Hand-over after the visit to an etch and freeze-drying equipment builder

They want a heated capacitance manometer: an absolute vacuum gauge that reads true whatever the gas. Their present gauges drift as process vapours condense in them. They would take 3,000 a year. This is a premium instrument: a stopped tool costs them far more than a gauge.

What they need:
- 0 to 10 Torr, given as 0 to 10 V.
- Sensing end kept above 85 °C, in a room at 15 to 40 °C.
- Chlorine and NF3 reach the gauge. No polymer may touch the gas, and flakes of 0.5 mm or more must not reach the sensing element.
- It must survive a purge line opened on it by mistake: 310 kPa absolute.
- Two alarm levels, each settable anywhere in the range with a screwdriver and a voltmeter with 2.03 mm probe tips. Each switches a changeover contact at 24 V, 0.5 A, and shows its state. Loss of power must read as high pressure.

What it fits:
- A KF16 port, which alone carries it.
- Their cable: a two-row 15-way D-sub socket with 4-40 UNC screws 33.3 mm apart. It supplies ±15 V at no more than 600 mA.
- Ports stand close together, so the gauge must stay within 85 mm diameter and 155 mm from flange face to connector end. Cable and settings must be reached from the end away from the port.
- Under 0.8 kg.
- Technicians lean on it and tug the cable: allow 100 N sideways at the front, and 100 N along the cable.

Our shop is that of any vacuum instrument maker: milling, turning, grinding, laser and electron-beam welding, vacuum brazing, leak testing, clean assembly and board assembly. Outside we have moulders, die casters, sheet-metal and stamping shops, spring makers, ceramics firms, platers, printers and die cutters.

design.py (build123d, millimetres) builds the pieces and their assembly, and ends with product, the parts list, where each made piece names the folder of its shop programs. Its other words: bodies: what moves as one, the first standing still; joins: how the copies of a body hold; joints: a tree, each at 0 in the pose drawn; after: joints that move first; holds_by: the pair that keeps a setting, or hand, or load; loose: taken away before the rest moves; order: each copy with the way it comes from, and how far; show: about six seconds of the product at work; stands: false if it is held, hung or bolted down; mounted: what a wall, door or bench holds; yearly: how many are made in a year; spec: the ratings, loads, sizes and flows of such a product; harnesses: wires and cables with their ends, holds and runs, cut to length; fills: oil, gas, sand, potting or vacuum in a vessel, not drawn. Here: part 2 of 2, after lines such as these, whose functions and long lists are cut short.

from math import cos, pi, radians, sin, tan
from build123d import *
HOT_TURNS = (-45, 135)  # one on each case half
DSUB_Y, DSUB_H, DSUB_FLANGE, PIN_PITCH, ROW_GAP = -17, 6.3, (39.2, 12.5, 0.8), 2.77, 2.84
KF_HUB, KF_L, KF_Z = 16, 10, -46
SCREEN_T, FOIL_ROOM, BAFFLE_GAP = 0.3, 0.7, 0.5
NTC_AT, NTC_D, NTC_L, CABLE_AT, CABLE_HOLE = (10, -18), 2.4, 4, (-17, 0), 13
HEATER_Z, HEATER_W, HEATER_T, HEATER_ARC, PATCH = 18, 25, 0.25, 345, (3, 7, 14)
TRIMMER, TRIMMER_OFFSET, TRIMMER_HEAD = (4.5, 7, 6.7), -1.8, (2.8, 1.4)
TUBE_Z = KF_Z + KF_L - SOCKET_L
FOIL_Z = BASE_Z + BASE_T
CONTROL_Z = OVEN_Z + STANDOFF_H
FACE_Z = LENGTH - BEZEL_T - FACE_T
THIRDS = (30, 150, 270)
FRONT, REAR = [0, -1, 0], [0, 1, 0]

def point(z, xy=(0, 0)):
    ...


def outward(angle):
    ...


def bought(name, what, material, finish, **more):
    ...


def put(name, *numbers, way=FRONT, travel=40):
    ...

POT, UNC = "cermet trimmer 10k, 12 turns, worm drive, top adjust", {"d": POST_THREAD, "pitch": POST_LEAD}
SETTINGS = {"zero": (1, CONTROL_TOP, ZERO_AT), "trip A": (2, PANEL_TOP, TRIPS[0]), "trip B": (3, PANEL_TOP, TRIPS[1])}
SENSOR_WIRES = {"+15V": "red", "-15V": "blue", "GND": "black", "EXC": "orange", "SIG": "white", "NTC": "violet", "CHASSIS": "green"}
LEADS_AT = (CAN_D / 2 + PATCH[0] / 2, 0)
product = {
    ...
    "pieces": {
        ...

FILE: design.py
        **bought("Trimmer", POT, "PBT-GF30", "#1c2a48 plastic"),
        **bought("Trimmer screw", POT, "brass C360", "brass"),
        **bought("Holder", "shrouded spacer for a 3 mm indicator", "PA6", "black plastic"),
        **bought("LED", "two-colour LED 3 mm, red and green, common cathode, 20 mA", "cast epoxy", "#d8d8d0 plastic"),
        **bought("Test jack", "vertical test jack for 2.03 probes", "PA6", "black plastic"),
        **bought("Hot label", "hot-surface warning label ISO 7010 W017, 17 x 17, self-adhesive", "polyester film", "#f0b800 plastic"),
        "Insert": {"bought": "INSERT M4x6"},
        # the screws are bought with a locking patch
        "Capsule screw": {"bought": "ISO7380 M3x12", "finish": "stainless steel"},
        "Sensor screw": {"bought": "ISO7380 M3x5", "finish": "stainless steel"},
        "Lid screw": {"bought": "ISO7380 M2.5x5", "finish": "stainless steel"},
        "Board screw": {"bought": "ISO7380 M3x6", "finish": "stainless steel"},
        "Case screw": {"bought": "ISO7380 M4x8", "finish": "stainless steel"},
    },
    "bodies": {"gauge": ["Process cover-1"], "dust cap": ["Dust cap-1"], "flange cap": ["Flange cap-1"],
               **{name: [f"Trimmer screw-{n}"] for name, (n, _, _) in SETTINGS.items()}},
    "joins": [
        # laser and electron-beam welds; trap, baffle, spacer ring and contact springs are tacked
        *[[f"{name}-1", "Process cover-1", "weld"] for name in ("Inlet tube", "Particle trap", "Baffle", "Diaphragm")],
        *[[f"{name}-1", "Reference ring-1", "weld"] for name in ("Diaphragm", "Spacer ring", "Reference cover")],
        *[[f"{name}-1", "Inlet tube-1", "weld"] for name in ("Collar", "Flange")],
        *[[f"Contact spring-{n}", f"Feedthrough pin-{n}", "weld"] for n in (1, 2)],
        *[[name, "Reference cover-1", "weld"] for name in ("Getter cup-1", "Stud-1", "Stud-2", "Stud-3")],
        # one vacuum braze, outer side up: each piece rests on a shoulder
        ["Evacuation tube-1", "Reference cover-1", "braze"],
        *[[f"Feedthrough sleeve-{n}", "Reference cover-1", "braze"] for n in (1, 2)],
        *[[f"Feedthrough insulator-{n}", f"Feedthrough {name}-{n}", "braze"] for n in (1, 2) for name in ("sleeve", "pin")],
        *[[name, "Sensor board-1", "solder"] for name in ("Feedthrough pin-1", "Feedthrough pin-2", "Thermistor-1")],
        *[[name, "Control board-1", "solder"] for name in ("Header-1", "Trimmer-1")],
        *[[name, "Panel board-1", "solder"] for name in ("Header socket-1", "D-sub plug-1", "Trimmer-2", "Trimmer-3", "LED-1", "LED-2",
                                                        "Test jack-1", "Test jack-2", "Test jack-3", "Case finger-1", "Case finger-2", "Panel finger-1")],
        ["Heater-1", "Heater can-1", "glue"], ["Thermistor-1", "Thermal plate-1", "glue"],
        ["Wrap foam-1", "Heater-1", "glue"], ["Lid foam-1", "Can lid-1", "glue"],  # self-adhesive foam
        ["Rating label-1", "Case half-1", "glue"], ["Date label-1", "Case half-1", "glue"],
        *[[f"Hot label-{n}", f"Case half-{n}", "glue"] for n in (1, 2)],
        *[[f"Insert-{n}", "Mounting plate-1", "press"] for n in (1, 2)],  # knurled, and set hot
        *[["Bezel-1", f"Case half-{n}", "snap"] for n in (1, 2)],
    ],
    "joints": [
        {"name": "uncap plug", "type": "slide", "on": "gauge", "moves": "dust cap", "at": point(FACE_Z, (0, DSUB_Y)), "axis": FRONT, "range": [0, 25], "loose": True},
        {"name": "uncap inlet", "type": "slide", "on": "gauge", "moves": "flange cap", "at": point(KF_Z), "axis": REAR, "range": [0, 25], "loose": True},
        # no stops: 12 turns cover the setting, and the wiper idles beyond them
        *[{"name": name, "type": "hinge", "on": "gauge", "moves": name, "at": point(z + TRIMMER[2], xy), "axis": REAR,
           "holds_by": [f"Trimmer screw-{n}", f"Trimmer-{n}"]} for name, (n, z, xy) in SETTINGS.items()],
    ],
    "order": [
        {"group": "cover", "steps": [
            {"put": ["Reference cover-1"]}, put("Feedthrough sleeve", 1, 2), put("Feedthrough insulator", 1, 2), put("Feedthrough pin", 1, 2),
            put("Evacuation tube", 1),  # brazed here, before the getter goes in
            put("Getter mesh", 1), put("Getter", 1), put("Getter cup", 1), put("Stud", 1, 2, 3), put("Contact spring", 1, 2, way=REAR)]},
        {"put": ["Process cover-1"]}, put("Inlet tube", 1, way=REAR),
        put("Collar", 1, way=REAR, travel=70),  # welded against a slip gauge under the cover
        put("Flange", 1, way=REAR), put("Particle trap", 1), put("Baffle", 1),
        put("Diaphragm", 1), put("Reference ring", 1),  # the oversize foil is stretched over the cover, welded under the ring, and then trimmed
        put("Spacer ring", 1), put("Shim", 1), put("Electrode disc", 1), put("Shim", 2), put("Locking ring", 1), put("Wave spring", 1),
        # the weld fixture takes the cover by its studs and the collar by its holes, which sets their angle
        put("@cover"),  # then pumped down, baked at 250 C, the getter fired through its cup, and pinched off
        put("Thermal plate", 1), put("Sensor spacer", 1, 2, 3), put("Thermistor", 1), put("Sensor board", 1), put("Sensor screw", 1, 2, 3),
        put("Thermal gasket", 1, way=REAR, travel=80), put("Heater can", 1, way=REAR, travel=120),
        put("Heater", 1, travel=60),  # rolled on, not slid
        put("Floor foam", 1, way=outward(180), travel=60),
        {"group": "mount", "steps": [{"put": ["Mounting plate-1"]}, put("Insert", 1, way=outward(90)), put("Insert", 2, way=outward(270))]},
        put("@mount", way=REAR, travel=80), put("Disc spring", 1, 2, 3, way=REAR, travel=80), put("Capsule screw", 1, 2, 3, way=REAR, travel=80),
        put("Can lid", 1), *[put("Lid screw", n, way=outward(a)) for n, a in enumerate(THIRDS, 1)],
        put("Standoff", 1, 2, 3), put("Lid foam", 1), put("Wrap foam", 1, travel=70),  # the wrap is rolled on too
        {"group": "control", "steps": [
            {"put": ["Control board-1"]}, put("Header", 1), {"put": ["Trimmer-1", "Trimmer screw-1"], "from": FRONT, "travel": 20}]},
        put("@control"), put("Board spacer", 1, 2, 3),
        {"group": "panel", "steps": [
            {"put": ["Panel board-1"]}, put("Case finger", 1, 2), put("Panel finger", 1), put("Header socket", 1, way=REAR), put("D-sub plug", 1),
            {"put": ["Trimmer-2", "Trimmer screw-2", "Trimmer-3", "Trimmer screw-3"], "from": FRONT, "travel": 20},
            put("Holder", 1, 2), put("LED", 1, 2), put("Test jack", 1, 2, 3)]},
        put("@panel"), put("Board screw", 1), put("Lock washer", 1, 2), put("Jack post", 1, 2),
        *[put(name, n, way=outward(a), travel=50) for n, a in ((1, 90), (2, 270)) for name in ("Case half", "Case screw")],
        put("Face plate", 1), put("Bezel", 1), put("Rating label", 1, way=outward(90)), put("Date label", 1, way=outward(90)),
        *[put("Hot label", n, way=outward(90 + a)) for n, a in enumerate(HOT_TURNS, 1)],
        put("Dust cap", 1), put("Flange cap", 1, way=REAR),
    ],
    "harnesses": [
        {"name": "Sensor", "after": "Sensor screw-1",
         "ends": {"sensor": {"board": "Sensor board-1", "ref": "J1", "by": "solder", "out": FRONT},
                  "control": {"board": "Control board-1", "ref": "J1", "after": "Board spacer-1"}},
         "runs": [["sensor", 25, point(CONTROL_Z, CABLE_AT), "control"]],
         "wires": [[net, f"sensor.{n}", f"control.{n}", f"AWG28 PTFE {colour}", 0.02] for n, (net, colour) in enumerate(SENSOR_WIRES.items(), 1)]},
        {"name": "Heater", "after": "Board spacer-1",
         "ends": {"heater": {"on": "Heater-1", "by": "lead", "at": point(HEATER_Z + HEATER_W, LEADS_AT), "out": FRONT, "row": outward(90), "pitch": 2},
                  "control": {"board": "Control board-1", "ref": "J2"}},
         "runs": [["heater", 38, point(CONTROL_Z, LEADS_AT), "control"]],
         "wires": [[net, f"heater.{n}", f"control.{n}", "AWG26 PTFE yellow", 0.5] for n, net in enumerate(("+15V", "HEAT"), 1)]},
    ],
    "show": [{"move": {"uncap plug": 25, "uncap inlet": 25}, "seconds": 1.5}, {"light": True, "seconds": 1}, {"move": {"zero": 360}, "seconds": 1},
             {"move": {"trip A": 720}, "seconds": 1.2}, {"move": {"trip B": -720}, "seconds": 1.2}],
    "fills": [{"in": "Reference ring-1", "of": "vacuum", "litres": 0.004}],
    "stands": False,
    "mounted": ["Flange-1"],
    "spec": {"mates": [["Flange-1", "KF16 flange", point(KF_Z), REAR]],
             "vacuum": [f"{name}-1" for name in ("Flange", "Inlet tube", "Process cover", "Diaphragm", "Reference ring", "Reference cover", "Getter cup", "Evacuation tube")]
             + [f"Feedthrough {name}-{n}" for name in ("sleeve", "insulator", "pin") for n in (1, 2)],
             "wetted": [f"{name}-1" for name in ("Flange", "Inlet tube", "Process cover", "Particle trap", "Baffle", "Diaphragm")],
             # mbar: the sealed reference; bar: the overload above the air; range_c: the air round the case
             "meets": ["Cl2", "NF3"], "mbar": 0.00001, "bar": 2.1, "range_c": [15, 40], "volts": 30, "watts": 18, "hot": {"Heater-1": 105},
             # a tug on the screwed-on cable, and a hand against the front of the case
             "loads": [{"on": "D-sub plug-1", "newtons": 100, "way": FRONT}, {"on": "Bezel-1", "newtons": 100, "way": outward(0)}],
             "flows": [{"of": "nitrogen", "bar": 2.1, "in": point(TUBE_Z), "out": point(FOIL_Z - FOIL_ROOM / 2)}]},  # a dead end at the foil
}
